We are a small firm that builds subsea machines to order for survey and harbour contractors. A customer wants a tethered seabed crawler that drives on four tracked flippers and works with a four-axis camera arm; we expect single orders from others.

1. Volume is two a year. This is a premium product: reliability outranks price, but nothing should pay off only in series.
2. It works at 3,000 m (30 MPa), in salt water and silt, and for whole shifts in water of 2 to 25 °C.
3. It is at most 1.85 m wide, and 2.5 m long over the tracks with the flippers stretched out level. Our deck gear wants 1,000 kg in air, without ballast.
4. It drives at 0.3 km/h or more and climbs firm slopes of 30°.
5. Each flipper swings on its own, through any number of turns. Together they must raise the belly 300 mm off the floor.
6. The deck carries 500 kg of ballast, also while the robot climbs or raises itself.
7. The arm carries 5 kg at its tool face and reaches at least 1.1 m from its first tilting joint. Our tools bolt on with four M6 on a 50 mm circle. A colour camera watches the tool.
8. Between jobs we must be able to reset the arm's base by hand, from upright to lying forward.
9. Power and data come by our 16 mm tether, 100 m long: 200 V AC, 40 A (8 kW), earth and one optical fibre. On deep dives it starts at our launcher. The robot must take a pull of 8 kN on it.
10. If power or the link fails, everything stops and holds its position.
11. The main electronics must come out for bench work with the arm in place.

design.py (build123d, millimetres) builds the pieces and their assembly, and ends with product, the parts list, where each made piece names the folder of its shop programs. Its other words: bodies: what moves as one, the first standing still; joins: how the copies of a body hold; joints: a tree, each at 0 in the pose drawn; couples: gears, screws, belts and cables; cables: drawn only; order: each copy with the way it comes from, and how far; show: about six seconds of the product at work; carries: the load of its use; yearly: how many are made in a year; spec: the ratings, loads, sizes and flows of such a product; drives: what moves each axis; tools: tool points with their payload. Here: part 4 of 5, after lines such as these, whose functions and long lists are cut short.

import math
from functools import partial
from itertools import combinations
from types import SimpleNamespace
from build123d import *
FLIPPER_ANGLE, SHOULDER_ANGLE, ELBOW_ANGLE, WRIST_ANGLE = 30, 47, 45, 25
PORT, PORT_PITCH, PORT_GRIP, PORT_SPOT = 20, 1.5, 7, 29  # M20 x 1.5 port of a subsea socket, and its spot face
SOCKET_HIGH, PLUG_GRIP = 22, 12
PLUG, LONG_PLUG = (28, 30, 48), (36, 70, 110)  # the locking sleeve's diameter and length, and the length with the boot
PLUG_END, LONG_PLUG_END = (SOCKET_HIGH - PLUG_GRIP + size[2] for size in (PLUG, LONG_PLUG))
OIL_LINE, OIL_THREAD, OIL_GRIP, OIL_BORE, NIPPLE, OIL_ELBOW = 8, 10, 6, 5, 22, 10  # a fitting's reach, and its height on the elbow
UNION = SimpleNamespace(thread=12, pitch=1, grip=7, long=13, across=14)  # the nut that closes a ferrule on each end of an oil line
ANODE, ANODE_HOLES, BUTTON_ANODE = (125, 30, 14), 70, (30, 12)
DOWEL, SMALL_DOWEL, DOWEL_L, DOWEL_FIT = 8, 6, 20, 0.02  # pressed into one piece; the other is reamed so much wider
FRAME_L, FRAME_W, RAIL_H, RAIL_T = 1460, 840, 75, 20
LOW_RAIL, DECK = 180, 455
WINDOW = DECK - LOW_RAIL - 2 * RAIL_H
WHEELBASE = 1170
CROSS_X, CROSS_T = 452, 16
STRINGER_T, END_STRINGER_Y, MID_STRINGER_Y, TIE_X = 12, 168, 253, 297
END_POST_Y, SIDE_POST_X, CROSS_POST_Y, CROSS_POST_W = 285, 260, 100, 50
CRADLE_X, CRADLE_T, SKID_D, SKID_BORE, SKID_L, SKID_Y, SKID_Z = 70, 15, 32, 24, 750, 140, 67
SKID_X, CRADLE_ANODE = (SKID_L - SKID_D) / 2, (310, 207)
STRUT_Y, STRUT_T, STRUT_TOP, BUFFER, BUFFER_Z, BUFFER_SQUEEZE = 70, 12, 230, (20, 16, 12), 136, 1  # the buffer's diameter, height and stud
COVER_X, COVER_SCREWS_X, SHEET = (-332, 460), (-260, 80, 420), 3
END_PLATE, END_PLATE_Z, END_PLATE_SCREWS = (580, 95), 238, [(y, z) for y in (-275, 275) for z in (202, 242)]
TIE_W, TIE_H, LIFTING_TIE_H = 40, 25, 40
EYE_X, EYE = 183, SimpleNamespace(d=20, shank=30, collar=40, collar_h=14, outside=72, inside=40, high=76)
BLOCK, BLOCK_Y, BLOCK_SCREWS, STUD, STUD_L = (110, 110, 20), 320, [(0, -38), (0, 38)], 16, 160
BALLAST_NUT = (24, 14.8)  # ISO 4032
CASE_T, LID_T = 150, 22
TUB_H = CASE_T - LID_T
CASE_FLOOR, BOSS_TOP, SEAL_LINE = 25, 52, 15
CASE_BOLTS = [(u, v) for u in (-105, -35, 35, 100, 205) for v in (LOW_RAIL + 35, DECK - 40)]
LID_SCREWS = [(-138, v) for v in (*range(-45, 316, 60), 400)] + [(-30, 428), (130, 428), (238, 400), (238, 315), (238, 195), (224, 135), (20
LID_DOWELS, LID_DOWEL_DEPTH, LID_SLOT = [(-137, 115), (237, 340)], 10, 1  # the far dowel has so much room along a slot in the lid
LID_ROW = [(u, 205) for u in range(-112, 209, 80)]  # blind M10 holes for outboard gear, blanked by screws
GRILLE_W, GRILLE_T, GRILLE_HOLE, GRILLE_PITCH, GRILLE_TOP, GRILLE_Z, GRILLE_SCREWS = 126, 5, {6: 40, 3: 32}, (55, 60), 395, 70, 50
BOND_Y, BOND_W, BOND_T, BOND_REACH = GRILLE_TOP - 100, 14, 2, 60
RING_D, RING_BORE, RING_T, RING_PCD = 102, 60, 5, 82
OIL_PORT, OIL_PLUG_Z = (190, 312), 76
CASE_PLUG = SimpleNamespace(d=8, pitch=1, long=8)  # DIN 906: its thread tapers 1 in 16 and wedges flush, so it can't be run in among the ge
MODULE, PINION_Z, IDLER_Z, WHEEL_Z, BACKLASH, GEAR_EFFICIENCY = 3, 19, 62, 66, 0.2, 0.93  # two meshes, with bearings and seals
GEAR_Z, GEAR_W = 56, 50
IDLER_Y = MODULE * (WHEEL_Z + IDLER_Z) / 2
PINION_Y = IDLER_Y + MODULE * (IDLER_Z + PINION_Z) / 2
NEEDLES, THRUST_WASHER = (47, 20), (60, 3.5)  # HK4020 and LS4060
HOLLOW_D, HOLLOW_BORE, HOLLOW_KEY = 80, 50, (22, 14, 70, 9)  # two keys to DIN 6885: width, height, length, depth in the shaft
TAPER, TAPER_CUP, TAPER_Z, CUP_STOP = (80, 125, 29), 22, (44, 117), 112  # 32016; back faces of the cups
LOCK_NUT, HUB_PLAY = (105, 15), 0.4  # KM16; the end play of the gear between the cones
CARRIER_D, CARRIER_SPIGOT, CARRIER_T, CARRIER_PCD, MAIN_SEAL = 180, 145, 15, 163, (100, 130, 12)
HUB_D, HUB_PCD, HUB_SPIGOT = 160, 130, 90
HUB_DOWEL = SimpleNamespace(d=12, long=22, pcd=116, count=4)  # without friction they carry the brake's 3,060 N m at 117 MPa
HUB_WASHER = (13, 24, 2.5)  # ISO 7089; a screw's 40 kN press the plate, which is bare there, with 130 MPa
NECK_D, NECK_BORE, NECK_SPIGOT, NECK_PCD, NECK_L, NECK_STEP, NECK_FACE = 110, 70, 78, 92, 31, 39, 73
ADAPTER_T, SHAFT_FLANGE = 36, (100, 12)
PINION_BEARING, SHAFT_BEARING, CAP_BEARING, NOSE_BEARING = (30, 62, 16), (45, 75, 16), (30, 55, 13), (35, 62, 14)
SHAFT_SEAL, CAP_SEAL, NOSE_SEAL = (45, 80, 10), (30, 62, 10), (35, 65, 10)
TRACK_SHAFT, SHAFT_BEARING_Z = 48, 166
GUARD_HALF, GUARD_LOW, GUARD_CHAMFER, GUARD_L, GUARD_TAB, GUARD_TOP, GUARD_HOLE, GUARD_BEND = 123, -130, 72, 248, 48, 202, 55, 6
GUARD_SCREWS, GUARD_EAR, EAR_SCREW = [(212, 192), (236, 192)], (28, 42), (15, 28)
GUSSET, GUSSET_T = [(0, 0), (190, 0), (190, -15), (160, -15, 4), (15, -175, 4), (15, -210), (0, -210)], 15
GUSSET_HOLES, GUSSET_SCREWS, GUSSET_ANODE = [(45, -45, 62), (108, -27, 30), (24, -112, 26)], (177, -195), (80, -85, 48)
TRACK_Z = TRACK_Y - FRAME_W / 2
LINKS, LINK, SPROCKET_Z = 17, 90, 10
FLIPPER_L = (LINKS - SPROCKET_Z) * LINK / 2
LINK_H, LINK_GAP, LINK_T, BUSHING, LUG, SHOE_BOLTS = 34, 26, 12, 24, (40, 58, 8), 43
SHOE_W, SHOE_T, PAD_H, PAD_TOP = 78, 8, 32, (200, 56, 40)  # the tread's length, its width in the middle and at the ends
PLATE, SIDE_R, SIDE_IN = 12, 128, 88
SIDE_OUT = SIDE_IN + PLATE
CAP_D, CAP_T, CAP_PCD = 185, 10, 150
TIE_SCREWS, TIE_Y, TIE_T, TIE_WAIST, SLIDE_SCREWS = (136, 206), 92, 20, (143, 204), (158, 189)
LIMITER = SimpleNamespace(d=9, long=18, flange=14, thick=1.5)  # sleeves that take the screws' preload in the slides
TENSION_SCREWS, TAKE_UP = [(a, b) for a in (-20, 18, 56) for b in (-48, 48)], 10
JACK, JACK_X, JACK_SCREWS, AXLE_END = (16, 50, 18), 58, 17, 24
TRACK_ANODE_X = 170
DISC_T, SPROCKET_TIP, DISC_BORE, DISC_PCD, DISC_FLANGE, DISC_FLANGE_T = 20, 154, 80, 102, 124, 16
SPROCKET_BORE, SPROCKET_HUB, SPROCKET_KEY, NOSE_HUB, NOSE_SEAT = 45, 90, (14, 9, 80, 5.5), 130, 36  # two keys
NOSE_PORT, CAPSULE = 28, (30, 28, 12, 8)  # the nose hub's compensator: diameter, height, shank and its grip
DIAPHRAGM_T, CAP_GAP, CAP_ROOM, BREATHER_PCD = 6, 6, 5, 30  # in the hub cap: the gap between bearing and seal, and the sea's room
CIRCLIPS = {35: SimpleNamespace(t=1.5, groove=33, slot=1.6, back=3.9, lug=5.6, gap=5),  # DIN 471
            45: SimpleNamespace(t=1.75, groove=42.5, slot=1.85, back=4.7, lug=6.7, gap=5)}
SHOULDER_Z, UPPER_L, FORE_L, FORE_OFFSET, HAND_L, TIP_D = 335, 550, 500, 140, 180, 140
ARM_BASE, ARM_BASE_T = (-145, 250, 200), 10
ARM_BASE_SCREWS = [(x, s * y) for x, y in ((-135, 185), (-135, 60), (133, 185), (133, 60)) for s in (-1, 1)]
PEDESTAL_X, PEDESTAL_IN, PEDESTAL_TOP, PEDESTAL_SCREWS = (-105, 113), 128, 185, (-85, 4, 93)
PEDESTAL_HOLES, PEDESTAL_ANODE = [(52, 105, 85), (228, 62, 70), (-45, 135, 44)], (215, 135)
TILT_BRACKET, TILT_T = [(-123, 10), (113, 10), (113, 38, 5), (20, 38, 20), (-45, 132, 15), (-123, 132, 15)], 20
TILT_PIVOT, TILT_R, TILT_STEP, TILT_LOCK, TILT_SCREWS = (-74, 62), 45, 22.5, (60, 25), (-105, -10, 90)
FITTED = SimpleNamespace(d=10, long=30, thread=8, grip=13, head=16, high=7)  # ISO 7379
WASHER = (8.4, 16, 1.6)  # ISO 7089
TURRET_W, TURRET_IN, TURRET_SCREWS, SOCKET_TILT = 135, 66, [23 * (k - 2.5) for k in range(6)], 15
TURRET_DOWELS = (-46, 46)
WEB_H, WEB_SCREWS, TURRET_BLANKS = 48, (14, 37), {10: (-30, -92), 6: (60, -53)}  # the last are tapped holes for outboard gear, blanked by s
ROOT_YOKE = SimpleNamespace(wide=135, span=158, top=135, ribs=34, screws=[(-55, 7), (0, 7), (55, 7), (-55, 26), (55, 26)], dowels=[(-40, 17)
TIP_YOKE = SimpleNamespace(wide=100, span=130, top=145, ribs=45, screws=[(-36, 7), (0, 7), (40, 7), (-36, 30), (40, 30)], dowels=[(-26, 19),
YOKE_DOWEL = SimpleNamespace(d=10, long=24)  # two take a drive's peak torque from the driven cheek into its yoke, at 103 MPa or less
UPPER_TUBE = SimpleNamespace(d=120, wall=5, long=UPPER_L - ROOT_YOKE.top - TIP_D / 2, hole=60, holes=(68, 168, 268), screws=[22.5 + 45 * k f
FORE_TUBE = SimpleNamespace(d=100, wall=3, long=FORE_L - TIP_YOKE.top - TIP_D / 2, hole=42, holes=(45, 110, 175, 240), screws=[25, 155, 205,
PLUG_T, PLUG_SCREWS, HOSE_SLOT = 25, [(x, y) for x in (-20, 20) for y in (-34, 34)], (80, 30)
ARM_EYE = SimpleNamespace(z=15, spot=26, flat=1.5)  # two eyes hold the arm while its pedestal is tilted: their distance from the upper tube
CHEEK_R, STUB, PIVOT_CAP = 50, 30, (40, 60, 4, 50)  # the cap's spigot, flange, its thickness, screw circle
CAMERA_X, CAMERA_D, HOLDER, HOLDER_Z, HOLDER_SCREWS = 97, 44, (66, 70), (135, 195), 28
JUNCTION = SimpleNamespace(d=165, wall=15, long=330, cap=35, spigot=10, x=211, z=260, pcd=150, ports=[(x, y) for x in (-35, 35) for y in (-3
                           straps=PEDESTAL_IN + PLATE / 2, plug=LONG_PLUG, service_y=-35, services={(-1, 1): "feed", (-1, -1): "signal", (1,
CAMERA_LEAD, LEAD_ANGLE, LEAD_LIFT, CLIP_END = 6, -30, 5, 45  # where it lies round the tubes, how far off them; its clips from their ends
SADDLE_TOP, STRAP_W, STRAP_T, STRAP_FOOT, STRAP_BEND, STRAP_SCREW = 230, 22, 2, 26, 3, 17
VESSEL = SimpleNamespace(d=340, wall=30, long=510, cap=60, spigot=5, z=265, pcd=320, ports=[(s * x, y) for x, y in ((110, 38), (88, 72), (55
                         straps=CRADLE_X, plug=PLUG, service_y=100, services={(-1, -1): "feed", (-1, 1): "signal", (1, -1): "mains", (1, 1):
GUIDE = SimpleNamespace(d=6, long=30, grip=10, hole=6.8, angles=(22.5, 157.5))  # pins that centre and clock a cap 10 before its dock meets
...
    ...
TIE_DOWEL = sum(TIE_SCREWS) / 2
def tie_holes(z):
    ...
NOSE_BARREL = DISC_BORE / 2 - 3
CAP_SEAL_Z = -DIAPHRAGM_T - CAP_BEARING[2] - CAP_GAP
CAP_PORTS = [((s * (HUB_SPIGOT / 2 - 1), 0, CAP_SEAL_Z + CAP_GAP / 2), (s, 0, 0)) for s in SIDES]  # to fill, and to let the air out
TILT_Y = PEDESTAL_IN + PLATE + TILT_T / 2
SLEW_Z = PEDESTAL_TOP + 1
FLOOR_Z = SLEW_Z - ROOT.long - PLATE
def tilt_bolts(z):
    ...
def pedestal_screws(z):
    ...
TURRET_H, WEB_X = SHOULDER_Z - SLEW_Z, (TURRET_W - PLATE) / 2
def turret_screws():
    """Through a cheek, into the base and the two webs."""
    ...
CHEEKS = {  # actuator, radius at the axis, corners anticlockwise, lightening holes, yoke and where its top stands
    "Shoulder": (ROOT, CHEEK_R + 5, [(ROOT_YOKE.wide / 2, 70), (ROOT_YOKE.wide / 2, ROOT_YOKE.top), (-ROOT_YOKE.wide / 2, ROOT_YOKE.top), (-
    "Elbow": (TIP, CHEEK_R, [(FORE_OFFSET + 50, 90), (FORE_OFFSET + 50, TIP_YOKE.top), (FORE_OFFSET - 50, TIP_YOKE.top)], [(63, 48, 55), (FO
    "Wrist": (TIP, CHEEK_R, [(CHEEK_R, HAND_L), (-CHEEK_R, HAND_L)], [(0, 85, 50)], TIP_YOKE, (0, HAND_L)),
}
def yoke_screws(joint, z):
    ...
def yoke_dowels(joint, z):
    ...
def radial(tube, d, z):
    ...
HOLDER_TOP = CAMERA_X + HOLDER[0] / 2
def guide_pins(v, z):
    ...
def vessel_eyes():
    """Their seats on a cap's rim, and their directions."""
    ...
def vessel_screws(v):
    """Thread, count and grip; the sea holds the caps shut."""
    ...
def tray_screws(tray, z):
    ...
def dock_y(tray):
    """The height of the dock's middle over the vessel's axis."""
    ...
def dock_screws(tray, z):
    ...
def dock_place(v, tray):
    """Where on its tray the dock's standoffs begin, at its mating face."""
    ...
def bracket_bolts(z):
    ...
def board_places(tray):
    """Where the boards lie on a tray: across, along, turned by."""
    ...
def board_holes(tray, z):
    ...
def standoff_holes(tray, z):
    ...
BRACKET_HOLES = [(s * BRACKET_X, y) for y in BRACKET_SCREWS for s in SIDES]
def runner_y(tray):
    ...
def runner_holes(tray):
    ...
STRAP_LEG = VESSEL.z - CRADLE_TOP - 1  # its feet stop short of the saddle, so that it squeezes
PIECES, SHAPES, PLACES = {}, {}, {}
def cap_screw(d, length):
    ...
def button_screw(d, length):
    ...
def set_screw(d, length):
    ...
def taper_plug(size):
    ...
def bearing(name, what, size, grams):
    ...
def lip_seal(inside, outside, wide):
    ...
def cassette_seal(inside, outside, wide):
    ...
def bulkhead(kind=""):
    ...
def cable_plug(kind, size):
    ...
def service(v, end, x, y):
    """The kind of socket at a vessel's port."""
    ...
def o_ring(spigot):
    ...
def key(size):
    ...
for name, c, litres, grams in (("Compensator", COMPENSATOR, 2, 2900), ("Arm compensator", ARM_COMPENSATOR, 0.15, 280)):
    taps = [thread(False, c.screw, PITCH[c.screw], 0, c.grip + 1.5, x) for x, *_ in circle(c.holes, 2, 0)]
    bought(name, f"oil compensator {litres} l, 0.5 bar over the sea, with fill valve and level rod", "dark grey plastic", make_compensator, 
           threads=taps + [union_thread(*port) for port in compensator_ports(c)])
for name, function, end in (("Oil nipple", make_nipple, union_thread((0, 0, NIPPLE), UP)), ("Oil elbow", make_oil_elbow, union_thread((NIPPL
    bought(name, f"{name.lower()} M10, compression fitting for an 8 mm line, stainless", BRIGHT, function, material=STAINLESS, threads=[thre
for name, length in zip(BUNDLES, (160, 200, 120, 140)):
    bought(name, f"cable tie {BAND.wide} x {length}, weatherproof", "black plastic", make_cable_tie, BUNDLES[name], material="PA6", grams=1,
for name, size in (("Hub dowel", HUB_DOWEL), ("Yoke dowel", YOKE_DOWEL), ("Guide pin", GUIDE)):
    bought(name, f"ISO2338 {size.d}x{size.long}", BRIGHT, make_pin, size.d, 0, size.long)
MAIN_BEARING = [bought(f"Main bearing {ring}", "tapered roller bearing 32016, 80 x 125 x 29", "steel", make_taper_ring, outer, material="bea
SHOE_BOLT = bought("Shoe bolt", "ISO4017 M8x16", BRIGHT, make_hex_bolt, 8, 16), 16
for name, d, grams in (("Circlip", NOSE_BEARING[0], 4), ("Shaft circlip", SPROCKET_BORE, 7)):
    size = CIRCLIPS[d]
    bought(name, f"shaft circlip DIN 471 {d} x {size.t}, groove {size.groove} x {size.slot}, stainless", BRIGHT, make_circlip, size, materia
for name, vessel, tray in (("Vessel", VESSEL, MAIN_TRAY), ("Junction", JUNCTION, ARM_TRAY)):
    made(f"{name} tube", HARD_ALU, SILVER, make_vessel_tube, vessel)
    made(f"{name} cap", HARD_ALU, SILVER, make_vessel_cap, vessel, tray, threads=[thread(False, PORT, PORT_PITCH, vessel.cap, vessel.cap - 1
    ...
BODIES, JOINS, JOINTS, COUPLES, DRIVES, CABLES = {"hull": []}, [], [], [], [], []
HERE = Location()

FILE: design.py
class Unit:
    """Something that is built up step by step, in its own coordinates."""

    def __init__(self, name, frame, body, steps=None):
        self.name, self.frame, self.body, self.steps = name, frame, body, [] if steps is None else steps

    def at(self, place=HERE, body=None):
        """The same unit, seen from another place or body."""
        return Unit(self.name, self.frame * place, body or self.body, self.steps)

    def group(self, name, place=HERE, body=None):
        return Unit(f"{self.name} {name}", self.frame * place, body or self.body)

    def point(self, p):
        return [round(v, 3) for v in (self.frame * Pos(*p)).position]

    def way(self, way):
        return [round(v, 6) for v in (self.frame * Pos(*way)).position - self.frame.position]

    def copy(self, piece, place=HERE, body=None):
        PLACES.setdefault(piece, []).append(self.frame * place)
        name = f"{piece}-{len(PLACES[piece])}"
        BODIES.setdefault(body or self.body, []).append(name)
        return name

    def step(self, names, way=UP, travel=150, **words):
        self.steps.append({"put": names, **(words or {"from": self.way(way), "travel": travel})} if self.steps else {"put": names})

    def put(self, piece, place=HERE, way=UP, travel=150, body=None, **words):
        name = self.copy(piece, place, body)
        self.step([name], way, travel, **words)
        return name

    def pair(self, first, second, way=UP, travel=150):
        """The two parts of a bought unit, each as (piece, place, body)."""
        names = [self.copy(*first), self.copy(*second)]
        self.step(names, way, travel)
        return names

    def bearing(self, rings, place, turning, still, way=UP, travel=150):
        return self.pair((rings[0], place, turning), (rings[1], place, still), way, travel)

    def screws(self, screw, points, way=UP, travel=None, fetched=None):
        """fetched: the move that brings them in from the side, where they can't come straight from outside."""
        names = [self.copy(screw[0], place) for place in spots(points, way)]
        self.step(names, way, travel or screw[1] + 15, **({"path": [self.way(Vector(way) * (travel or screw[1] + 2)), self.way(fetched)]} if fetched else {}))
        return names

    def take(self, unit, way=UP, travel=150, **words):
        self.steps.append({"group": unit.name, "steps": unit.steps})
        self.steps.append({"put": [f"@{unit.name}"], **(words or {"from": self.way(way), "travel": travel})} if len(self.steps) > 1 else {"put": [f"@{unit.name}"]})

    def seal(self, spigot, z, at=(0, 0)):
        return self.put(o_ring(spigot), Pos(*at, z), in_place="opened")

    def plug(self, point, way, travel=None, kind="", size=PLUG, fetched=None):
        self.screws(cable_plug(kind, size), [Vector(point) + Vector(way) * (SOCKET_HIGH - PLUG_GRIP)], way, travel, fetched)

    def union(self, tip, way, fetched=None):
        self.screws(("Union nut", UNION.grip), [Vector(tip) - Vector(way) * UNION.grip], way, fetched=fetched)

    def nipple(self, point, way):
        self.screws(("Oil nipple", OIL_GRIP), [point], way)
        self.union(Vector(point) + Vector(way) * NIPPLE, way)

    def anode(self, place, length=16):
        there = self.at(place)
        there.put("Anode", travel=30)
        there.screws(cap_screw(6, length), anode_holes(ANODE[2] - 6.5))

    def earth(self, place):
        """An earth stud: the washer's teeth bite through the coat. Those in the sea are then potted in polysulphide."""
        there = self.at(place)
        there.put("Toothed washer", travel=15)
        there.put("Earth lug", lift(TOOTHED[2]), travel=15)
        there.screws(cap_screw(6, 12), [(0, 0, TOOTHED[2] + RING_LUG.thick)])

    def hinge(self, name, on, moves, at, axis, **words):
        JOINTS.append({"name": name, "type": "hinge", "on": on, "moves": moves, "at": self.point(at), "axis": axis, **words})


def join(how, first, *others):
    # All pressed seats are tight (k6 or N7); those of inner rings, crossed rollers, seals, dowels and standoffs are drawn at the nominal size
    JOINS.extend([first, other, how] for other in others)


def lift(z, turn=0):
    return Pos(0, 0, z) * Rot(0, 0, turn)


def flipped(z):
    return Pos(0, 0, z) * Rot(180, 0, 0)


def facing(origin, x, z):
    return Plane(origin, x_dir=x, z_dir=z).location


def keyed(unit, size, d, z, along, sides=(1,)):
    for s in sides:
        unit.put(key(size), facing((s * (d / 2 - size[3]), 0, z), UP, (s, 0, 0)), path=[unit.way((s * (size[3] + 1), 0, 0)), unit.way((0, 0, along))])

def actuator(unit, a, joint, output, turn, axis):
    """Builds an actuator in unit, whose body holds its housing; the body output turns with its flange."""
    rotor, still = f"{unit.name} rotor", unit.body
    out, spin = unit.at(lift(0, turn), output), unit.group("rotor set", body=rotor)
    housing = unit.put(f"{a.name} housing")
    rollers = bearing(f"{a.name} crossed roller", "crossed roller bearing {} x {} x {}".format(*a.bearing), a.bearing, a.grams[5])
    inner, outer = unit.bearing(rollers, lift(a.bearing_z), output, still, travel=a.cap_z)
    join("press", housing, outer, unit.put(lip_seal(*a.seal), lift(a.front), DOWN, 20))
    flange = out.put(f"{a.name} output", way=DOWN, travel=60)
    clamp = out.put(f"{a.name} bearing clamp", travel=a.cap_z)
    carrier = unit.put(f"{a.name} spline carrier", travel=a.cap_z)
    scale, reader = unit.pair((f"{a.name} output scale", lift(a.bearing_top + 0.5), output), (f"{a.name} output reader", lift(a.bearing_top + 0.5), still), travel=a.cap_z)
    join("glue", clamp, scale)
    join("glue", carrier, reader)
    cup = out.put(f"{a.name} flexspline", lift(a.cup_z), travel=a.cap_z)
    out.put(f"{a.name} cup ring", lift(a.boss_top), travel=a.cap_z)
    out.screws(cap_screw(*a.boss_screw), cup_holes(a, a.boss_top + CUP_RING_T))
    join("press", flange, inner)
    unit.put(f"{a.name} circular spline", lift(a.spline_z), travel=a.cap_z)

    shaft = spin.put(f"{a.name} rotor shaft")
    magnets = spin.put(f"{a.name} rotor", lift(a.stack_z), DOWN, 90)
    join("glue", shaft, magnets)
    keyed(spin, a.key, a.shaft, rotor_key_z(a), -60)
    wave = spin.put(f"{a.name} wave generator", lift(a.spline_z), DOWN, 70)
    spin.put(f"{a.name} thrust sleeve", way=DOWN, travel=40)
    pilot = spin.bearing(bearing("Pilot bearing", "BEARING 6800", PILOT_BEARING, 5), lift(a.pilot_z), rotor, output, DOWN, 20)
    rear = spin.bearing(bearing("Rotor bearing", "BEARING 6902", REAR_BEARING, 16), lift(a.rear_bearing_z), rotor, still, travel=60)
    join("press", shaft, pilot[0], rear[0])
    unit.take(spin, travel=a.cap_z)
    field = unit.group("stator set")
    sleeve = field.put(f"{a.name} stator sleeve")
    stator = field.put(f"{a.name} stator", lift(a.stack_z), travel=60)
    join("glue", sleeve, stator)
    unit.take(field, travel=a.cap_z)
    # The socket's tails are still free as it is screwed in. Three end in bullet plugs for the motor, the others in half of the lead plug; the bullets are left out
    unit.screws(bulkhead(), [(port_face(a), 0, a.port_z)], EAST)
    shield = unit.put(f"{a.name} end shield", travel=60)
    unit.screws(cap_screw(*a.stack_screw), stack_holes(a, a.brake_z))
    disc, _ = unit.pair((f"{a.name} brake disc", lift(a.brake_z), rotor), (f"{a.name} brake body", lift(a.brake_z), still), travel=50)
    magnet, _ = unit.pair((f"{a.name} encoder magnet", lift(a.encoder_z), rotor), (f"{a.name} encoder reader", lift(a.encoder_z), still), travel=30)
    join("glue", shaft, disc, magnet)  # the flat drives them; retaining compound keeps them in place
    unit.screws(cap_screw(4, 20 if a is not DRIVE else 30), brake_holes(a, a.encoder_z + 2))
    join("glue", shield, unit.put("Lead plug", Pos(lead_plug_x(a), 0, a.brake_z), travel=50))
    cap = unit.group("cap")
    cap.put(f"{a.name} rear cap")
    cap.seal(a.spline_d, a.cap_z - 4.5)
    unit.take(cap, travel=30)
    unit.screws(cap_screw(*a.cap_screw), circle(a.cap_pcd, 6, cap_seat(a), 30))
    for point, way in bleed_ports(a, a.d - 1, 0):
        unit.screws(set_screw(*BLEED_PLUG), [(*point[:2], z) for z in a.bleed_z], way)
    if a is DRIVE:
        unit.seal(a.spigot, 7.5)
    else:
        unit.nipple(oil_port(a), EAST)
        join("press", flange, *out.screws(("Small dowel", DOWEL_L), output_dowels(a, DOWEL_L - PLATE), DOWN))

    unit.hinge(rotor, still, rotor, (0, 0, a.stack_z), axis)
    COUPLES.append({"follows": rotor, "drive": joint, "ratio": -RATIO, "between": [wave, cup], "unit": True})
    unit.drive, unit.port, unit.oil, unit.branch = [stator, magnets], (port_face(a), 0, a.port_z), oil_port(a), 0
    actuator_leads(unit, a)
    return out


def frame(hull):
    """The welded frame: TIG fillets all round, dressed flush where the cases and the arm lie on it. Their holes are drilled after welding."""
    def bar(piece, x, y, z, turn=0, way=UP):
        return hull.put(piece, Pos(x, y, z) * Rot(0, 0, turn), way, 300)

    def post(piece, x, y, turn):
        return hull.put(piece, Pos(x, y, LOW_RAIL + RAIL_H + WINDOW / 2) * Rot(0, 0, turn) * Rot(0, 90, 0))

    side_y, end_x = (FRAME_W - RAIL_T) / 2, (FRAME_L - RAIL_T) / 2
    ends = {-1: bar("Low end rail", -end_x, 0, LOW_MID, -90)}
    sides = {s: bar("Low side rail", 0, s * side_y, LOW_MID, 90 - 90 * s) for s in SIDES}
    ends[1] = bar("Low end rail", end_x, 0, LOW_MID, 90)
    crosses = {s: bar("Low cross rail", s * CROSS_X, 0, LOW_MID, -90 * s) for s in SIDES}
    cradles = [hull.put("Cradle", facing((s * CRADLE_X - CRADLE_T / 2, 0, 0), NORTH, EAST), travel=300) for s in SIDES]
    skids = {s: hull.put("Skid", facing((0, s * SKID_Y, SKID_Z), (0, -s, 0), EAST), DOWN, 60) for s in SIDES}
    for s in SIDES:
        join("weld", sides[s], *ends.values(), *crosses.values(), *cradles)
        join("weld", skids[s], *cradles)
        end = hull.put("Skid end", facing((s * SKID_X, 0, SKID_Z), (-s, 0, 0), NORTH), (s, 0, 0), 60)
        join("weld", end, *skids.values())
        for t in SIDES:
            strut = hull.put("Strut", facing((0, t * STRUT_Y + s * STRUT_T / 2, 0), (s, 0, 0), (0, -s, 0)), travel=250)
            join("weld", strut, end, crosses[s])
    end_posts = {s: [post("Post", s * end_x, t * END_POST_Y, 90) for t in SIDES] for s in SIDES}
    side_posts = {s: [post("Post", t * SIDE_POST_X, s * side_y, 0) for t in SIDES] for s in SIDES}
    cross_posts = {s: [post("Cross post", s * CROSS_X, t * CROSS_POST_Y, 90) for t in SIDES] for s in SIDES}
    top_ends = {s: bar(f"{end} top rail", s * end_x, 0, TOP_MID, 90) for s, end in zip(SIDES, ("Front", "Rear"))}
    top_sides = {s: bar("Top side rail", 0, s * side_y, TOP_MID, 90 - 90 * s) for s in SIDES}
    top_crosses = {s: bar(f"{end} cross rail", s * CROSS_X, 0, TOP_MID, 90) for s, end in zip(SIDES, ("Front", "Rear"))}
    for s in SIDES:
        for posts, low, top in ((end_posts, ends, top_ends), (side_posts, sides, top_sides), (cross_posts, crosses, top_crosses)):
            join("weld", low[s], *posts[s])
            join("weld", top[s], *posts[s])
        join("weld", top_sides[s], *top_ends.values(), *top_crosses.values())
        middle = bar("Mid stringer", 0, s * MID_STRINGER_Y, TOP_MID)
        join("weld", middle, *top_crosses.values())
        for t in SIDES:
            join("weld", bar("Frame tie", t * TIE_X, s * TIE_MID, DECK - TIE_H / 2, 90 * s), middle, top_sides[s])
            join("weld", bar("Lifting tie", t * EYE_X, s * TIE_MID, DECK - LIFTING_TIE_H / 2, 90 * s), middle, top_sides[s])
            join("weld", hull.put("End stringer", facing((t * WHEELBASE / 2, s * END_STRINGER_Y + STRINGER_T / 2, DECK), EAST, SOUTH)), top_ends[t], top_crosses[t])
    for s in SIDES:
        hull.anode(facing((s * (CRADLE_X + CRADLE_T / 2), CRADLE_ANODE[0], CRADLE_ANODE[1]), NORTH, (s, 0, 0)))
        hull.screws(("Buffer", BUFFER[2]), [(s * STRUT_NOSE, t * STRUT_Y, BUFFER_Z) for t in SIDES], (-s, 0, 0))


def meshing(angle, driver, driven):
    """The turn of a gear that stands straight above one turned by angle."""
    return 270 + 180 / driven - (angle - 90) * driver / driven


def corner(hull, sx, sy):
    """A corner case with its two actuators, and its flipper."""
    name, hand = f"{'front' if sx < 0 else 'rear'} {'left' if sy < 0 else 'right'}", sx * sy
    case = Unit(name, hull.frame * facing((sx * WHEELBASE / 2, sy * FRAME_W / 2, 0), (-sy, 0, 0), (0, sy, 0)), "hull", hull.steps)
    swing, track, pinion, idler = (f"{name} {part}" for part in ("flipper", "track", "pinion", "idler"))
    side, axis = "Left" if hand > 0 else "Right", [0, -sx, 0]
    nose = 90 + hand * (90 + FLIPPER_ANGLE)
    idler_turn = meshing(nose, WHEEL_Z, IDLER_Z)
    pinion_turn = meshing(idler_turn, IDLER_Z, PINION_Z)
    pin = chain_pins()[SPROCKET_Z]
    track_turn = nose - hand * math.degrees(math.atan2(pin.Y, pin.X))

    def handed(points):
        return [(hand * x, y, z) for x, y, z in points]

    def drive(part, body, y, face, turn, shaft):
        unit = case.group(f"{part} actuator", facing((0, y, face), (hand, 0, 0), DOWN))
        out = actuator(unit, DRIVE, body, body, 90 - 90 * hand - turn, axis).at(flipped(0) * lift(-face))
        unit.branch = hand if y else -hand  # the upper elbow points down, the lower one up
        elbow = unit.at(facing(oil_port(DRIVE), (0, unit.branch, 0), EAST))
        elbow.put("Oil elbow", travel=20)
        elbow.union((NIPPLE, 0, OIL_ELBOW), EAST)
        copy = out.put(shaft, travel=30)
        out.screws(cap_screw(8, 20), output_holes(DRIVE, face + SHAFT_FLANGE[1]))
        return unit, copy

    box = case.group("case")  # pressed, set and closed on the bench
    tub = box.put(f"{side} tub")
    for point, way in OIL_PLUGS:
        box.screws(taper_plug(CASE_PLUG), [point], way)
    between = box.group("idler gear", Pos(0, IDLER_Y, GEAR_Z) * lift(0, idler_turn), idler)
    idler_gear = between.put("Idler gear")
    join("press", idler_gear, between.put("Idler bearing", lift(GEAR_W - NEEDLES[1]), UP, 40), between.put("Idler bearing", HERE, DOWN, 40))
    box.put("Thrust washer", Pos(0, IDLER_Y, BOSS_TOP), travel=120)
    box.take(between, travel=120)
    box.put("Thrust washer", Pos(0, IDLER_Y, GEAR_Z + GEAR_W + 0.25), travel=60)
    join("press", tub, box.put("Idler pin", Pos(0, IDLER_Y)), *(box.put("Dowel", Pos(p), travel=30) for p in handed(level(LID_DOWELS, TUB_H - 12))))
    box.put("Lid seal", lift(TUB_H - 0.9) if hand > 0 else Pos(0, 0, TUB_H - 0.9) * Rot(0, 180, 0), travel=30)

    cover = box.group("lid")
    lid = cover.put(f"{side} lid")
    holder = cover.group("carrier")
    carrier = holder.put("Bearing carrier")
    holder.seal(CARRIER_SPIGOT, CASE_T - 8)
    cover.take(holder, travel=60)
    cover.screws(cap_screw(6, 20), circle(CARRIER_PCD, 6, CASE_T + CARRIER_T - 6.5, 30))
    outer = cover.bearing(MAIN_BEARING, lift(TAPER_Z[1]), swing, "hull", travel=60)
    join("press", carrier, outer[1], cover.put(cassette_seal(*MAIN_SEAL), lift(CASE_T + CARRIER_T - MAIN_SEAL[2]), travel=30))
    turning = cover.at(lift(0, nose), swing)
    hollow = turning.put("Hollow shaft", travel=180)
    join("press", hollow, *turning.screws(("Hub dowel", HUB_DOWEL.long), hub_dowels(HUB_Z + PLATE - HUB_DOWEL.long)))
    keyed(turning, HOLLOW_KEY, HOLLOW_D, HOLLOW_KEY_Z, -130, SIDES)
    wheel = turning.put("Flipper gear", way=DOWN, travel=130)
    box.take(cover)
    box.screws(button_screw(6, 35), handed(level(LID_SCREWS, CASE_T)))
    box.screws(button_screw(10, 12), handed(level(LID_ROW, CASE_T)))
    inner = box.bearing(MAIN_BEARING, flipped(TAPER_Z[0]), swing, "hull", DOWN, 60)
    join("press", tub, inner[1])
    box.put("Lock nut", flipped(NUT_Z + LOCK_NUT[1]), DOWN, 30, swing)

    case.take(box, travel=50)
    case.screws(cap_screw(10, 35), handed(level(CASE_BOLTS, -RAIL_T)), DOWN)
    case.nipple(*handed([(*OIL_PORT, 0)]), DOWN)
    case.put("Neck", Pos(0, PINION_Y), DOWN, 60)
    case.screws(cap_screw(8, 45), circle(NECK_PCD, 12, 8.5 - NECK_STEP, 15, (0, PINION_Y)), DOWN, 110)
    upper, pinion_shaft = drive("flipper", pinion, PINION_Y, PINION_FACE, pinion_turn, "Pinion shaft")
    case.take(upper, path=[case.way((0, 0, -225)), case.way((0, -330, 0))])
    case.screws(cap_screw(10, 30), circle(DRIVE.flange_pcd, 6, -NECK_FACE - FLANGE_T, 30, (0, PINION_Y)), DOWN, 215)

    high = case.at(Pos(0, PINION_Y, CASE_T))
    steady = high.bearing(bearing("Pinion bearing", "cylindrical roller bearing NJ206 C3, 30 x 62 x 16", PINION_BEARING, 200), lift(-LID_T), pinion, "hull", travel=40)
    join("press", pinion_shaft, steady[0])
    join("press", lid, steady[1])
    stopper = high.group("bearing plug")
    stopper.put("Bearing plug")
    stopper.seal(PINION_BEARING[1], (PINION_BEARING[2] - LID_T) / 2)
    high.take(stopper, travel=20)
    high.put("Plug ring", travel=20)
    high.screws(button_screw(5, 12), circle(RING_PCD, 4, RING_T, 45))

    spacer = case.group("adapter")
    spacer.put("Adapter")
    spacer.seal(DRIVE.spigot, 5.5)
    case.take(spacer, DOWN, 40)
    lower, track_shaft = drive("track", track, 0, TRACK_FACE, track_turn, "Track shaft")
    case.take(lower, DOWN, 425)
    case.screws(cap_screw(10, 65), circle(DRIVE.flange_pcd, 6, -ADAPTER_T - FLANGE_T, 30), DOWN, 230)
    middle = case.bearing(bearing("Shaft bearing", "ball bearing 6009, 45 x 75 x 16", SHAFT_BEARING, 245), lift(SHAFT_BEARING_Z), track, swing, travel=230)
    join("press", track_shaft, middle[0])
    join("press", hollow, middle[1], case.put(cassette_seal(*SHAFT_SEAL), lift(SHAFT_SEAL_Z), travel=230, body=swing))

    for u, rows, grille in ((CASE_FRONT, 6, "Long grille"), (CASE_REAR, 3, "Short grille")):
        outward = math.copysign(1, hand * u)
        wall = case.at(facing((hand * u, GRILLE_TOP, GRILLE_Z), (0, 0, -outward), (outward, 0, 0)))
        wall.put(grille, travel=20)
        holes = level(grille_screws(rows), GRILLE_T)
        wall.screws(button_screw(5, 12), holes if rows == 6 else [p for p in holes if p != (-hand * GRILLE_SCREWS, BOND_Y - GRILLE_TOP, GRILLE_T)])
    wall.anode(Pos(0, CASE_ANODE_Y - GRILLE_TOP, GRILLE_T) * Rot(0, 0, 90), 20)
    strap = case.at(facing((hand * CASE_REAR, BOND_Y, CASE_T), (hand, 0, 0), UP))
    strap.put("Bond strap", travel=50)
    strap.screws(button_screw(5, 12), [(15 - BOND_REACH, 0, BOND_T)])
    strap.screws(button_screw(5, 12), [(GRILLE_T + BOND_T, 0, -BOND_DROP)], EAST)

    case.hinge(swing, "hull", swing, (0, 0, GEAR_Z), axis)
    case.hinge(idler, "hull", idler, (0, IDLER_Y, GEAR_Z), axis)
    case.hinge(pinion, "hull", pinion, (0, PINION_Y, GEAR_Z), axis)
    case.hinge(track, swing, track, (0, 0, TRACK_Z), [0, -1, 0])
    COUPLES.append({"follows": idler, "drive": swing, "ratio": -WHEEL_Z / IDLER_Z, "between": [idler_gear, wheel]})
    COUPLES.append({"follows": pinion, "drive": idler, "ratio": -IDLER_Z / PINION_Z, "between": [pinion_shaft, idler_gear]})
    gain = WHEEL_Z / PINION_Z * GEAR_EFFICIENCY
    DRIVES.append({"joint": swing, "by": upper.drive, "rated": DRIVE.rated * gain // 10 * 10, "peak": DRIVE.peak * gain // 10 * 10, "speed": 12, "brake": True})
    DRIVES.append({"joint": track, "by": lower.drive, "rated": DRIVE.rated, "peak": DRIVE.peak, "speed": 39, "brake": True, "with": swing})
    flipper(case.at(lift(TRACK_Z, nose), swing), hand, track, track_turn - nose, track_shaft)
    case.hand, case.upper, case.lower = hand, upper, lower
    return case


def flipper(unit, hand, track, turn, shaft):
    """x runs to the nose, z outward."""
    swing, nose = unit.body, f"{unit.name} nose wheel"
    tip, faces = unit.at(Pos(FLIPPER_L, 0)), {1: unit, -1: unit.at(flipped(0))}

    def disc(group, piece):
        name = group.put(piece, lift(-DISC_T / 2), travel=80)
        group.screws(cap_screw(10, 35), circle(DISC_PCD, 6, DISC_T / 2, 30))
        return name

    def close(s):
        face = faces[s]
        face.screws(button_screw(10, 30), tie_holes(SIDE_OUT))
        face.screws(button_screw(8, 20), [(FLIPPER_L + x, y, SIDE_OUT) for x, y in TENSION_SCREWS])
        block = face.at(Pos(FLIPPER_L + JACK_X, 0, SIDE_OUT))
        block.put("Jack block", travel=25)
        block.screws(cap_screw(6, 20), [(0, t * JACK_SCREWS, JACK[2] - 6.5) for t in SIDES])
        block.screws(cap_screw(8, 80), [(JACK[0] / 2, 0, JACK[2] / 2)], EAST, fetched=(0, 0, 25))

    unit.put("Side plate", lift(-SIDE_OUT), travel=220)
    unit.screws(("Washer M12", 0), circle(HUB_PCD, 8, -SIDE_IN, 22.5))
    unit.screws(cap_screw(12, 30), circle(HUB_PCD, 8, HUB_WASHER[2] - SIDE_IN, 22.5))
    tip.put("Tension plate", lift(-SIDE_IN), travel=200)
    unit.put("Shaft circlip", lift(-SPROCKET_HUB / 2 - CIRCLIPS[SPROCKET_BORE].t), travel=200, body=track)
    keyed(unit.at(lift(0, turn), track), SPROCKET_KEY, SPROCKET_BORE, 0, 150, SIDES)

    running = unit.group("running gear")
    toothed = running.at(lift(0, turn), track)
    toothed.put("Sprocket hub")
    sprocket = disc(toothed, "Sprocket")
    idle = running.group("nose", Pos(FLIPPER_L, 0))
    axle = idle.put("Nose axle")
    hub = idle.put("Nose hub", travel=190, body=nose)
    for place, way in ((lift(0), UP), (flipped(0), DOWN)):
        rings = idle.bearing(bearing("Nose bearing", "ball bearing 6007, 35 x 62 x 14", NOSE_BEARING, 150), place * lift(NOSE_SEAT), swing, nose, way, 90)
        join("press", axle, rings[0])
        idle.put("Circlip", place * lift(NOSE_SEAT + NOSE_BEARING[2]), way, 80)
        join("press", hub, rings[1], idle.put(cassette_seal(*NOSE_SEAL), place * lift(NOSE_HUB / 2 - NOSE_SEAL[2]), way, 80, nose))
    rolling = idle.at(body=nose)
    wheel = disc(rolling, "Nose wheel")
    rolling.screws(("Nose compensator", CAPSULE[3]), [(NOSE_BARREL + CAPSULE[2] - CAPSULE[3], 0, NOSE_PORT)], EAST, fetched=(0, 0, 100))
    rolling.screws(set_screw(8, 6), [(0.5 - NOSE_BARREL, 0, NOSE_PORT)], WEST, fetched=(0, 0, 100))
    running.take(idle, EAST)
    for s in SIDES:
        tie = running.at(facing((0, s * (TIE_Y - TIE_T / 2), 0), EAST, (0, s, 0)))
        spacer = tie.put("Flipper tie", travel=100)
        for t in SIDES:
            join("press", spacer, *tie.screws(("Dowel", DOWEL_L), [(TIE_DOWEL, t * (SIDE_OUT - DOWEL_L), TIE_T / 2)], (0, t, 0)))
        tie.put("Slide", lift(TIE_T), travel=60)
        tie.step([tie.copy("Limiter", Pos(x, 0, TIE_T)) for x in SLIDE_SCREWS], UP, 40)
        tie.screws(cap_screw(6, 35), [(x, 0, TIE_T + LIMITER.long + LIMITER.thick) for x in SLIDE_SCREWS])
    loop = running.at(flipped(0) if hand > 0 else HERE)
    chain = loop.put("Track chain", in_place="wound")
    for k, place in enumerate(shoe_places()):
        link = loop.at(place)
        padded = link.group(f"shoe {k + 1}")
        shoe = padded.put("Shoe")
        join("overmould", padded.put("Pad", lift(SHOE_T), travel=20), shoe)
        link.take(padded, travel=20)
        for s in SIDES:
            link.screws(SHOE_BOLT, [(s * SHOE_BOLTS, 0, -LUG[2])], DOWN, fetched=(s * 100, 0, 0))
    unit.take(running, travel=250)
    unit.put("Shaft circlip", lift(SPROCKET_HUB / 2), travel=100, body=track)
    unit.at(lift(0, turn), track).screws(set_screw(8, 16), [(SPROCKET_BORE / 2 + SPROCKET_KEY[1] - SPROCKET_KEY[3] + 16, 0, SPROCKET_HUB / 2 - 15)], EAST, 25, (0, 0, 120))
    close(-1)

    tip.put("Tension plate", lift(SIDE_IN - PLATE), travel=60)
    unit.put("Side plate", lift(SIDE_IN), travel=60)
    close(1)
    cap = unit.group("hub cap", lift(SIDE_OUT))
    lid = cap.put("Hub cap")
    diaphragm = cap.put("Diaphragm", lift(-DIAPHRAGM_T), DOWN, 50)
    rings = cap.bearing(bearing("Cap bearing", "ball bearing 6006, 30 x 55 x 13", CAP_BEARING, 115), lift(-DIAPHRAGM_T - CAP_BEARING[2]), track, swing, DOWN, 40)
    join("press", shaft, rings[0])
    join("press", lid, diaphragm, rings[1], cap.put(cassette_seal(*CAP_SEAL), lift(CAP_SEAL_Z - CAP_SEAL[2]), DOWN, 20))
    cap.screws(("Breather", CAP_ROOM), circle(BREATHER_PCD, 2, CAP_T, 90))
    for point, way in CAP_PORTS:
        cap.screws(set_screw(5, 10), [point], way)
    unit.take(cap, travel=50)
    unit.screws(button_screw(8, 20), circle(CAP_PCD, 8, SIDE_OUT + CAP_T))
    unit.anode(Pos(TRACK_ANODE_X, 0, SIDE_OUT))
    tip.hinge(nose, swing, nose, (0, 0, 0), [0, -1, 0])
    COUPLES.append({"follows": nose, "drive": track, "between": [wheel, sprocket], "belt": chain})


def guard(case):
    """Gussets and the guard under a corner."""
    for s in SIDES:
        brace = case.at(facing((s * GUSSET_X - GUSSET_T / 2, LOW_RAIL, 0), DOWN, EAST))
        brace.put("Gusset", way=(0, 0, s), travel=40)
        brace.screws(cap_screw(8, 30), [(GUSSET_SCREWS[0], -15, GUSSET_T / 2)], SOUTH)
        brace.screws(cap_screw(8, 30), [(15, GUSSET_SCREWS[1], GUSSET_T / 2)], EAST)
        if s != case.hand:
            brace.anode(Pos(*GUSSET_ANODE[:2], GUSSET_T / 2) * Rot(0, 0, GUSSET_ANODE[2]) * Rot(90 - 90 * s, 0, 0) * lift(GUSSET_T / 2))
    trough = case.group("guard", Rot(0, 180, 0))
    sheet = trough.put("Guard")
    join("weld", sheet, trough.put("Guard end", lift(GUARD_L), travel=20))
    for s in SIDES:
        join("press", sheet, *trough.screws(("Clinch nut", 0), [(s * (GUARD_HALF - SHEET), EAR_SCREW[1], EAR_SCREW[0])], (-s, 0, 0)))
    case.take(trough, SOUTH, 360)
    for s in SIDES:
        case.screws(button_screw(6, 12), [(s * (GUARD_HALF - SHEET), v, -w) for w, v in GUARD_SCREWS], (-s, 0, 0), fetched=(0, 0, -100))
        case.screws(button_screw(6, 25), [(s * (GUSSET_X + GUSSET_T / 2), EAR_SCREW[1], -EAR_SCREW[0])], (s, 0, 0))
        for w, v in GUARD_SCREWS + [EAR_SCREW]:
            way_in = [(0, 100, 0), (0, 0, -150), (0, 140, 0)] if v < LOW_RAIL else [(0, 80, 0)]
            case.put("Shim", facing((s * GUARD_HALF, v, -w), (0, 0, -s), (s, 0, 0)), path=[case.way(move) for move in way_in])
    for unit in (case.upper, case.lower):
        case.at(case.frame.inverse() * unit.frame).plug(unit.port, EAST, 90)


def load_tray(cap, name, v, tray):
    """Builds a tray, and screws it to its cap."""
    shelf = cap.group("tray", facing((0, tray.z, -v.spigot), EAST, NORTH))
    dock, sheet = shelf.at(dock_place(v, tray)), shelf.put(f"{name} tray")
    for unit, holes in ((shelf, standoff_holes(tray, 0)), (dock, dock_ears(tray, 0))):
        posts = [unit.copy("Standoff", Pos(p)) for p in holes]
        unit.step(posts, DOWN, 15)
        join("press", sheet, *posts)
    dock.put(f"{name} dock plug", lift(STANDOFF), travel=30)
    dock.screws(cap_screw(3, 8), dock_ears(tray, STANDOFF + 3))
    for way in ARM_WAYS * (v is JUNCTION):
        shelf.put("Grommet", Pos(*way, SHEET), (math.copysign(1, way[0]), 0, 0), 20)
    shelf.step([shelf.copy("Control board" if y == CONTROL_AT and not x else "Servo board", Pos(x, y, STANDOFF) * Rot(0, 0, turn)) for x, y, turn in board_places(tray)], UP, 40)
    shelf.screws(cap_screw(3, 8), board_holes(tray, STANDOFF + BOARD_T))
    for t in SIDES:
        shelf.put("Runner" if v is VESSEL else "Junction runner", facing((0, runner_y(tray) + t * tray.runner.thick / 2, -tray.z), (t, 0, 0), (0, -t, 0)), NORTH, 30)
    shelf.screws(cap_screw(4, tray.runner.screw), runner_holes(tray))
    if v is VESSEL:
        for piece, (size, places) in MODULES.items():
            for at in places:
                shelf.put(piece, Pos(*at, STANDOFF), travel=40)
                shelf.screws(cap_screw(3, 8), module_holes(size, STANDOFF + 3, at))
        # Supply and saddle float under the tray: their weight and four springs keep the saddle in the bore as that shrinks at depth
        shelf.screws(("Washer M6", 0), level(SUPPLY_SCREWS, 0), DOWN)
        shelf.screws(("Saddle spring", 0), level(SUPPLY_SCREWS, -SPRING_WASHER[2]), DOWN)
        shelf.put("Power supply", Pos(0, SUPPLY_Y, -SUPPLY_GAP), DOWN, 30)
        shelf.screws(("Hanger screw", HANGER.long + HANGER.grip), level(SUPPLY_SCREWS, HANGER.long - SUPPLY_GAP))
        baseplate = shelf.at(Pos(0, SUPPLY_Y, -SUPPLY_GAP - SUPPLY[2]))
        baseplate.put("Heat saddle", way=DOWN, travel=30)
        baseplate.screws(cap_screw(5, 20), level(HEAT_SADDLE.screws, -HEAT_SADDLE.seat), DOWN)
        for t in SIDES:
            cap.put("Tray bracket", facing((t * BRACKET_X - BRACKET_T / 2, tray.z, -v.spigot), DOWN, EAST), DOWN, 30)
        cap.screws(cap_screw(6, 25), bracket_bolts(-v.spigot - BRACKET_FOOT), DOWN, BRACKET[1][0] + 15)
    cap.take(shelf, DOWN, BRACKET[1][0] + 15)
    cap.screws(cap_screw(5, 12), tray_screws(tray, -v.spigot - SHEET), DOWN)
    if v is VESSEL:
        cap.at(cap.frame.inverse() * shelf.frame).screws(cap_screw(4, 12), level(BRACKET_HOLES, SHEET))
    return shelf

def vessel(unit, name, v, tray):
    """z runs along the vessel, y up. The tray is wired to the cap at +z on the bench; as it slides in, it docks to the far cap's leads."""
    screw, count, grip = vessel_screws(v)
    tube = unit.put(f"{name} tube")
    for s in SIDES:
        end = unit.at(Rot(0, 90 - 90 * s, 0) * lift(v.long / 2))
        join("press", tube, *end.screws(("Guide pin", GUIDE.grip), guide_pins(v, -GUIDE.grip)))
        cap = end.group(f"cap {s + 2}")
        cap.put(f"{name} cap")
        for x, y in v.ports:
            cap.screws(bulkhead(service(v, s, s * x, y)), [(x, y, v.cap)])
        cap.screws(("Relief valve", PORT_GRIP), [(*v.valve, v.cap)])
        if v is VESSEL:
            cap.put("Vessel seal", lift(1.5), DOWN, 20)
            cap.anode(Pos(*v.anode, v.cap))
            for point, way in vessel_eyes():
                cap.put("Vessel eye", facing(point, UP, way), way, 30)
        else:
            cap.seal(v.d - 2 * v.wall, -v.spigot / 2)
            cap.put("Button anode", Pos(*v.anode, v.cap), travel=30)
            cap.screws(cap_screw(6, 16), [(*v.anode, v.cap + BUTTON_ANODE[1] - 6.5)])
        if v is VESSEL and s > 0:
            cap.put("Chopper", facing((0, CHOPPER_Y, -v.spigot), NORTH, DOWN), DOWN, 30)
            cap.screws(cap_screw(5, 12), chopper_screws(-v.spigot - 3), DOWN)
            cap.earth(facing((0, EARTH_Y, -v.spigot), WEST, DOWN))
            cap.earth(facing((0, SUPPLY_EARTH_Y, -v.spigot), EAST, DOWN))
            cap.earth(Pos(0, LOW_MID - v.z, v.cap))
        if s > 0:
            unit.shelf = load_tray(cap, name, v, tray)
        else:
            cap.put(f"{name} dock socket", facing((0, dock_y(tray), -v.spigot), EAST, DOWN), DOWN, 30)
            cap.screws(cap_screw(5, 12), dock_screws(tray, 5.5 - v.spigot - DOCK.socket), DOWN)
        end.take(cap, travel=v.long + 20)
        end.screws(cap_screw(screw, v.cap + grip), circle(v.pcd, count, v.cap))
    for s in SIDES:
        join("glue", tube, unit.put(f"{name} liner", lift(s * v.straps - STRAP_W / 2), in_place="opened"))


def strapped(unit, name, v):
    """Straps a vessel down on its liners, and plugs its hoses in."""
    for k, s in enumerate(SIDES):
        band = unit.at(lift(s * v.straps))
        join("clamp", band.put(f"{name} strap", way=NORTH, travel=220), f"{name} liner-{k + 1}")
        band.screws(cap_screw(6, 14), [(t * (bed_r(v) + STRAP_SCREW), STRAP_T - STRAP_LEG, 0) for t in SIDES], NORTH)
        for x, y in v.ports:
            kind = service(v, s, x, y)
            unit.plug((x, y, s * (v.long / 2 + v.cap)), (0, 0, s), kind=kind, size=v.plug, fetched=(x, 0, 0) if v is VESSEL and not kind else None)


def flank(s, y, thick=None):
    """The plane of an upright plate on side s, y from the middle. With thick, the plate lies the same way round on both sides."""
    return facing((0, s * y + (thick or 0) * (s > 0), 0), EAST if thick else (-s, 0, 0), SOUTH if thick else (0, s, 0))


def cheeks(link, joint):
    """Closes two cheeks and their yoke round an actuator."""
    a, *_, yoke, (x, top) = CHEEKS[joint]
    near, far = link.at(flank(-1, yoke.span / 2, PLATE)), link.at(flank(1, yoke.span / 2, PLATE))
    near.put(f"{joint} driven cheek", travel=30)
    near.screws(cap_screw(a.out[2], 20), output_holes(a, PLATE))
    bridge = link.group(f"{joint.lower()} yoke")
    copy = bridge.put(f"{joint} yoke", Pos(x, 0, top))
    join("press", copy, *bridge.at(flank(-1, yoke.span / 2, PLATE)).screws(("Yoke dowel", YOKE_DOWEL.long), yoke_dowels(joint, PLATE - YOKE_DOWEL.long)))
    link.take(bridge, path=[link.way((0, PLATE + 1, 0)), link.way((0, 0, 60))])
    near.screws(button_screw(6, 20), yoke_screws(joint, PLATE))
    far.put(f"{joint} idle cheek", way=DOWN, travel=30)
    far.screws(button_screw(6, 20), yoke_screws(joint, 0), DOWN)
    far.put("Pivot cap", flipped(0), DOWN, 30)
    far.screws(button_screw(5, 12), circle(PIVOT_CAP[3], 4, -PIVOT_CAP[2], 45), DOWN)
    return link.at(Pos(x, 0, top))


def tube_link(foot, name, tube, joint, moves, angle):
    """A tube on its yoke, and the actuator of the next joint on its end."""
    foot.put(f"{name} plug", travel=30)
    foot.screws(cap_screw(6, 35), level(PLUG_SCREWS, PLUG_T))
    foot.put(f"{name} tube", travel=60)
    axis = tube.long + TIP.d / 2
    unit = foot.group(f"{joint} actuator", facing((0, -TIP_YOKE.span / 2, axis), DOWN, NORTH))
    actuator(unit, TIP, joint, moves, 90 - angle, [0, -1, 0])
    end = Unit(unit.name, foot.frame * Pos(0, 0, tube.long) * Rot(0, 180, 0), foot.body, unit.steps)
    end.put(f"{name} plug", travel=40)
    end.screws(cap_screw(6, 35), level(PLUG_SCREWS, PLUG_T))
    unit.plug(unit.port, EAST)
    foot.take(unit, travel=80)
    foot.actuator = unit
    for point, way in radial(tube, tube.d, PLUG_T / 2):
        foot.screws(button_screw(6, 12), [point, (*point[:2], tube.long - PLUG_T / 2)], way)
    if tube is UPPER_TUBE:
        for s in SIDES:
            foot.put("Arm eye", facing((0, s * (tube.d / 2 - ARM_EYE.flat), tube.long - ARM_EYE.z), EAST, (0, s, 0)), (0, s, 0), 30)
    for z in (CLIP_END, tube.long - CLIP_END):
        join("glue", f"{name} tube-1", foot.at(lift(z, LEAD_ANGLE)).put(f"{name} clip", way=EAST, travel=20))
    foot.hinge(joint, foot.body, moves, (0, 0, axis), [0, -1, 0], range=[-angle, RANGES[joint] - angle])
    DRIVES.append({"joint": joint, "by": unit.drive, "rated": TIP.rated, "peak": TIP.peak, "speed": 15, "brake": True})
    return foot.at(Pos(0, 0, axis) * Rot(0, -angle, 0), moves)


RANGES = {"slew": 30, "shoulder": 80, "elbow": 120, "wrist": 60}


def arm(hull):
    base = Unit("arm", hull.frame * Pos(-WHEELBASE / 2, 0, DECK), "hull")
    stand, c = base.group("pedestal"), ARM_COMPENSATOR
    stand.slew = slew = stand.group("slew actuator", facing((0, 0, SLEW_Z), EAST, DOWN))
    actuator(slew, ROOT, "slew", "turret", 180, [0, 0, 1])
    stand.take(slew)
    stand.put("Pedestal floor", lift(FLOOR_Z), DOWN, 40)
    stand.screws(cap_screw(6, 35), circle(ROOT.cap_pcd, 6, FLOOR_Z), DOWN)
    stand.put("Pedestal top", lift(PEDESTAL_TOP - PLATE), travel=40)
    for s, side in zip(SIDES, ("Left", "Right")):
        plate = stand.at(flank(s, PEDESTAL_IN))
        plate.put(f"{side} pedestal side", travel=30)
        plate.screws(cap_screw(6, 20), [(-s * x, y, z) for x, y, z in pedestal_screws(PLATE - 6.5)])
        plate.anode(Pos(-s * PEDESTAL_ANODE[0], PEDESTAL_ANODE[1], PLATE))
    base.put("Arm base")
    for s in SIDES:
        base.put("Tilt bracket", flank(s, PEDESTAL_IN + PLATE, TILT_T), travel=30)
    base.screws(cap_screw(8, 25), [(x, s * TILT_Y, 0) for x in TILT_SCREWS for s in SIDES], DOWN)
    base.take(stand)
    for s in SIDES:
        y = s * (TILT_Y + TILT_T / 2)
        base.screws(cap_screw(8, 30), [(TILT_LOCK[0], y, TILT_LOCK[1])], (0, s, 0))
        base.screws(("Fitted bolt", FITTED.long + FITTED.grip), [(x, y, z) for x, z, _ in tilt_bolts(0)], (0, s, 0))
        for piece, face in (("Washer M8", PEDESTAL_IN), ("Nut M8", PEDESTAL_IN - WASHER[2])):
            base.screws((piece, FITTED.grip - 2), [(x, s * face, z) for x, z, _ in tilt_bolts(0)], (0, -s, 0), fetched=(-120, 0, 0))
    hull.take(base, travel=60)
    base = Unit("arm", base.frame, "hull", hull.steps)
    base.screws(cap_screw(8, 25), level(ARM_BASE_SCREWS, ARM_BASE_T))
    base.plug((port_face(ROOT), 0, SLEW_Z - ROOT.port_z), EAST)
    oil = [base.at(facing((c.x, s * PEDESTAL_IN, c.z), (s, 0, 0), (0, -s, 0))) for s in SIDES]
    for s, can in zip(SIDES, oil):
        can.put("Arm compensator", way=(s, 0, 0), travel=220)
        can.screws(cap_screw(c.screw, PLATE + c.grip), circle(c.holes, 2, -PLATE), DOWN)
        for port in compensator_ports(c):
            can.union(*port)
    junction = base.group("junction", facing((JUNCTION.x, 0, JUNCTION.z), WEST, NORTH))
    vessel(junction, "Junction", JUNCTION, ARM_TRAY)
    base.take(junction, travel=200)
    strapped(Unit("junction", junction.frame, "hull", hull.steps), "Junction", JUNCTION)

    turret = base.at(body="turret")
    foot = turret.put("Turret base", lift(SLEW_Z), travel=30)
    turret.screws(cap_screw(8, 20), output_holes(ROOT, SLEW_Z + PLATE))
    hub = turret.at(lift(SHOULDER_Z))
    shoulder = hub.group("shoulder actuator", facing((0, -ROOT_YOKE.span / 2, 0), EAST, NORTH) * lift(0, -SOCKET_TILT))
    actuator(shoulder, ROOT, "shoulder", "upper arm", 180 + SOCKET_TILT - SHOULDER_ANGLE, [0, -1, 0])
    held = Unit(shoulder.name, hub.frame, "turret", shoulder.steps)
    held.put("Turret flange cheek", flank(1, TURRET_IN), NORTH, 40)
    held.at(flank(1, TURRET_IN)).screws(cap_screw(6, 30), circle(ROOT.cap_pcd, 6, PLATE - 6.5, -SOCKET_TILT))
    held.put("Turret nose cheek", flank(-1, TURRET_IN), SOUTH, 40)
    shoulder.plug(shoulder.port, EAST)
    hub.take(shoulder, travel=60)
    for s in SIDES:
        turret.put("Turret web", facing((s * WEB_X - PLATE / 2, 0, SLEW_Z + PLATE), NORTH, EAST), (s, 0, 0), 30)
    for s in SIDES:
        hub.at(flank(s, TURRET_IN)).screws(cap_screw(6, 25), turret_screws())
    for d, at in TURRET_BLANKS.items():
        hub.at(flank(-1, TURRET_IN)).screws(button_screw(d, 12), [(*at, PLATE)])
    join("press", foot, *hub.at(flank(1, TURRET_IN)).screws(("Small dowel", DOWEL_L), [(x, PLATE / 2 - TURRET_H, PLATE - DOWEL_L) for x in TURRET_DOWELS]))
    base.hinge("slew", "hull", "turret", (0, 0, SLEW_Z), [0, 0, 1], range=[-RANGES["slew"], RANGES["slew"]])
    hub.hinge("shoulder", "turret", "upper arm", (0, 0, 0), [0, -1, 0], range=[-SHOULDER_ANGLE, RANGES["shoulder"] - SHOULDER_ANGLE])
    for joint, unit in (("slew", slew), ("shoulder", shoulder)):
        DRIVES.append({"joint": joint, "by": unit.drive, "rated": ROOT.rated, "peak": ROOT.peak, "speed": 15, "brake": True})

    upper = cheeks(hub.at(Rot(0, -SHOULDER_ANGLE, 0), "upper arm"), "Shoulder")
    fore = cheeks(tube_link(upper, "Upper arm", UPPER_TUBE, "elbow", "forearm", ELBOW_ANGLE), "Elbow")
    hand = tube_link(fore, "Forearm", FORE_TUBE, "wrist", "hand", WRIST_ANGLE)
    cheeks(hand, "Wrist")
    hand.put("Camera holder", way=EAST, travel=30)
    hand.screws(cap_screw(6, 90), [(HOLDER_TOP, s * HOLDER_SCREWS, HAND_L - PLATE / 2) for s in SIDES], EAST)
    hand.put("Camera", Pos(CAMERA_X, 0), travel=140)
    hand.screws(set_screw(5, 10), [(CAMERA_X + (CAMERA_D - 0.1) / 2 + 10, 0, sum(HOLDER_Z) / 2)], EAST)
    return SimpleNamespace(base=base, hub=hub, upper=upper, fore=fore, hand=hand, junction=junction, slew=slew, shoulder=shoulder, oil=oil)


def compensator(hull, sx, sy):
    """A corner's compensator, in the end bay; its ports point toward the corner."""
    c = COMPENSATOR
    oil = hull.at(facing((sx * (CROSS_X + CROSS_T / 2), sy * c.y, c.z), (0, sy, 0), (sx, 0, 0)))
    oil.put("Compensator", way=(0, -sx * sy, 0), travel=250)
    oil.screws(cap_screw(c.screw, CROSS_T + c.grip), circle(c.holes, 2, -CROSS_T), DOWN)
    for tip, way in compensator_ports(c):
        oil.union(tip, way, (40, -tip[1], 0))
    return oil


def deck(hull):
    grip = hull.at(facing(((FRAME_L - RAIL_T) / 2, CLEAT_Y, DECK - RAIL_H), NORTH, DOWN))
    grip.put("Cleat", way=NORTH, travel=100)
    grip.screws(cap_screw(10, 60), circle(CLEAT_SCREWS, 2, CLEAT[2]), fetched=(0, 60, 0))
    for s in SIDES:
        panel = hull.at(flank(s, FRAME_W / 2) * Pos(0, PANEL_Z))
        panel.put("Side panel", travel=30)
        panel.screws(button_screw(6, 12), level(PANEL_HOLES, SHEET))
        plate = hull.at(facing((s * FRAME_L / 2, 0, END_PLATE_Z), (0, s, 0), (s, 0, 0)))
        plate.put("End plate", travel=30)
        plate.screws(button_screw(6, 12), level(END_PLATE_HOLES, SHEET))
        for t in SIDES:
            hull.put("Eye bolt", Pos(t * EYE_X, s * BLOCK_Y, DECK), travel=40)
            block = hull.at(Pos(t * TIE_X, s * BLOCK_Y, DECK))
            block.put("Ballast block", travel=30)
            block.screws(cap_screw(8, 35), level(BLOCK_SCREWS, BLOCK[2]))
            block.screws(("Ballast stud", BLOCK[2]), [(0, 0, STUD_L)])
            for k in range(2):  # they hold the ballast down, and lock each other
                block.put("Ballast nut", lift(BLOCK[2] + k * BALLAST_NUT[1]), travel=STUD_L)


def electronics(hull):
    """The vessel goes in and comes out on its four eyes with the arm in place, and is opened on the bench."""
    unit = hull.group("vessel", facing((0, 0, VESSEL.z), NORTH, EAST))
    vessel(unit, "Vessel", VESSEL, MAIN_TRAY)
    hull.take(unit, path=[hull.way(move) for move in VESSEL_WAY])
    strapped(Unit("vessel", unit.frame, "hull", hull.steps), "Vessel", VESSEL)
    hull.put("Deck cover", Pos(COVER_MID, 0, DECK), path=[hull.way(move) for move in ((0, 0, 5), (100, 0, 0), (0, 0, 400))])
    hull.screws(button_screw(6, 12), [(x + COVER_MID, y, DECK + SHEET) for x, y in COVER_HOLES])
    return unit


GREY, GREEN, RED, BLUE, WHITE, VIOLET, EARTH = "#b9c2c4 rubber", "#58b040 plastic", "#c8281e plastic", "#2050b0 plastic", "white plastic", "#7040a0 plastic", "#a8c020 plastic"
LINE, LUG_AXIS = "black rubber", TOOTHED[2] + RING_LUG.tube / 2


def cable(d, finish, *runs):
    """Lays a cable past the corners of each (unit, corners) run, with the widest bends that they leave room for."""
    bodies, corners = zip(*[(unit.body, Vector(unit.point(p))) for unit, points in runs for p in points])
    legs = [b - a for a, b in zip(corners, corners[1:])]
    bends = [0] + [math.tan(math.radians(a.get_angle(b)) / 2) + 1e-6 for a, b in zip(legs, legs[1:])] + [0]
    radii = [leg.length / (bends[k] + bends[k + 1] + 1e-6) for k, leg in enumerate(legs)]
    stops = [(bodies[0], corners[0], legs[0])]
    for k in range(1, len(legs)):
        reach = min(radii[k - 1], radii[k]) * bends[k]
        stops += [(bodies[k], corners[k] - legs[k - 1].normalized() * reach, legs[k - 1]), (bodies[k], corners[k] + legs[k].normalized() * reach, legs[k])]
    stops.append((bodies[-1], corners[-1], legs[-1]))
    kept = [stop for stop, after in zip(stops, stops[1:]) if (after[1] - stop[1]).length > d / 2 or stop is stops[0]]
    kept = kept[:1] + [stop for stop in kept[1:] if (stop[1] - corners[0]).length > d / 2] + stops[-1:]
    CABLES.append({"d": d, "finish": finish, "through": [[body, [round(v, 2) for v in at], [round(v, 3) for v in way.normalized()]] for body, at, way in kept]})


def actuator_leads(unit, a):
    """From the back of the socket to the motor and to the lead plug, and from that to brake and both encoders."""
    x, z, plug = port_face(a) - PORT_GRIP, a.port_z, lead_plug_x(a)
    cable(3, RED, (unit, [(x, 5, z + 5), (a.motor / 2 - 3, 5, z + 5)]))
    cable(3, WHITE, (unit, [(x, -3.5, z), (plug, -3.5, z), (plug, -3.5, a.brake_z)]))
    cable(1.5, BLUE, (unit, [(plug, -LEAD_PLUG[1] / 2, a.brake_z + 4), (*polar(a.brake[0] / 2, -20), a.brake_z + 4)]))
    cable(1.5, WHITE, (unit, [(plug, 0, a.brake_z + LEAD_PLUG[2]), (plug, 6, a.encoder_z + 1), (*polar(a.brake[0] / 2, 14), a.encoder_z + 1)]))
    down, low = a.pcd / 2 + 0.5, a.bearing_top + 1.5
    for y, finish in ((-0.85, RED), (0.85, WHITE)):  # the output encoder's supply, and its clock and data
        cable(1.5, finish, (unit, [(plug, y, a.brake_z), (plug, y, z + 4), (down, y, z - 6), (down, y, low + 5.5), (down, y, low), (a.bearing[1] / 2 - 5, y, low)]))


def plug_end(unit, lead):
    """The boot of an actuator's plug, and a point straight out from it; toward the plug."""
    x, y, z = unit.port
    return unit, [(x + PLUG_END + lead, y, z), (x + PLUG_END, y, z)]


def oil_end(unit, lead):
    """The way into the union on an actuator's oil nipple or elbow."""
    x, y, z = unit.oil
    return unit, [(x + OIL_ELBOW, unit.branch * out, z) if unit.branch else (x + out, y, z) for out in (NIPPLE + lead, NIPPLE + UNION.long - UNION.grip, NIPPLE)]


def outlet(unit, c, k, lead):
    """The way out of the union on a compensator's port."""
    angle, z = c.ports[k]
    return unit, [(*polar(c.reach + out, angle), z) for out in (0, UNION.long - UNION.grip, lead)]


def junction_port(side, back, high, lead):
    """The boot of a plug on the junction cylinder, and a point straight out from it."""
    x, z, end = JUNCTION.x + back * JUNCTION.ports[-1][0], JUNCTION.z + high * JUNCTION.ports[-1][1], JUNCTION.long / 2 + JUNCTION.cap + LONG_PLUG_END
    return [(x, side * end, z), (x, side * (end + lead), z)]
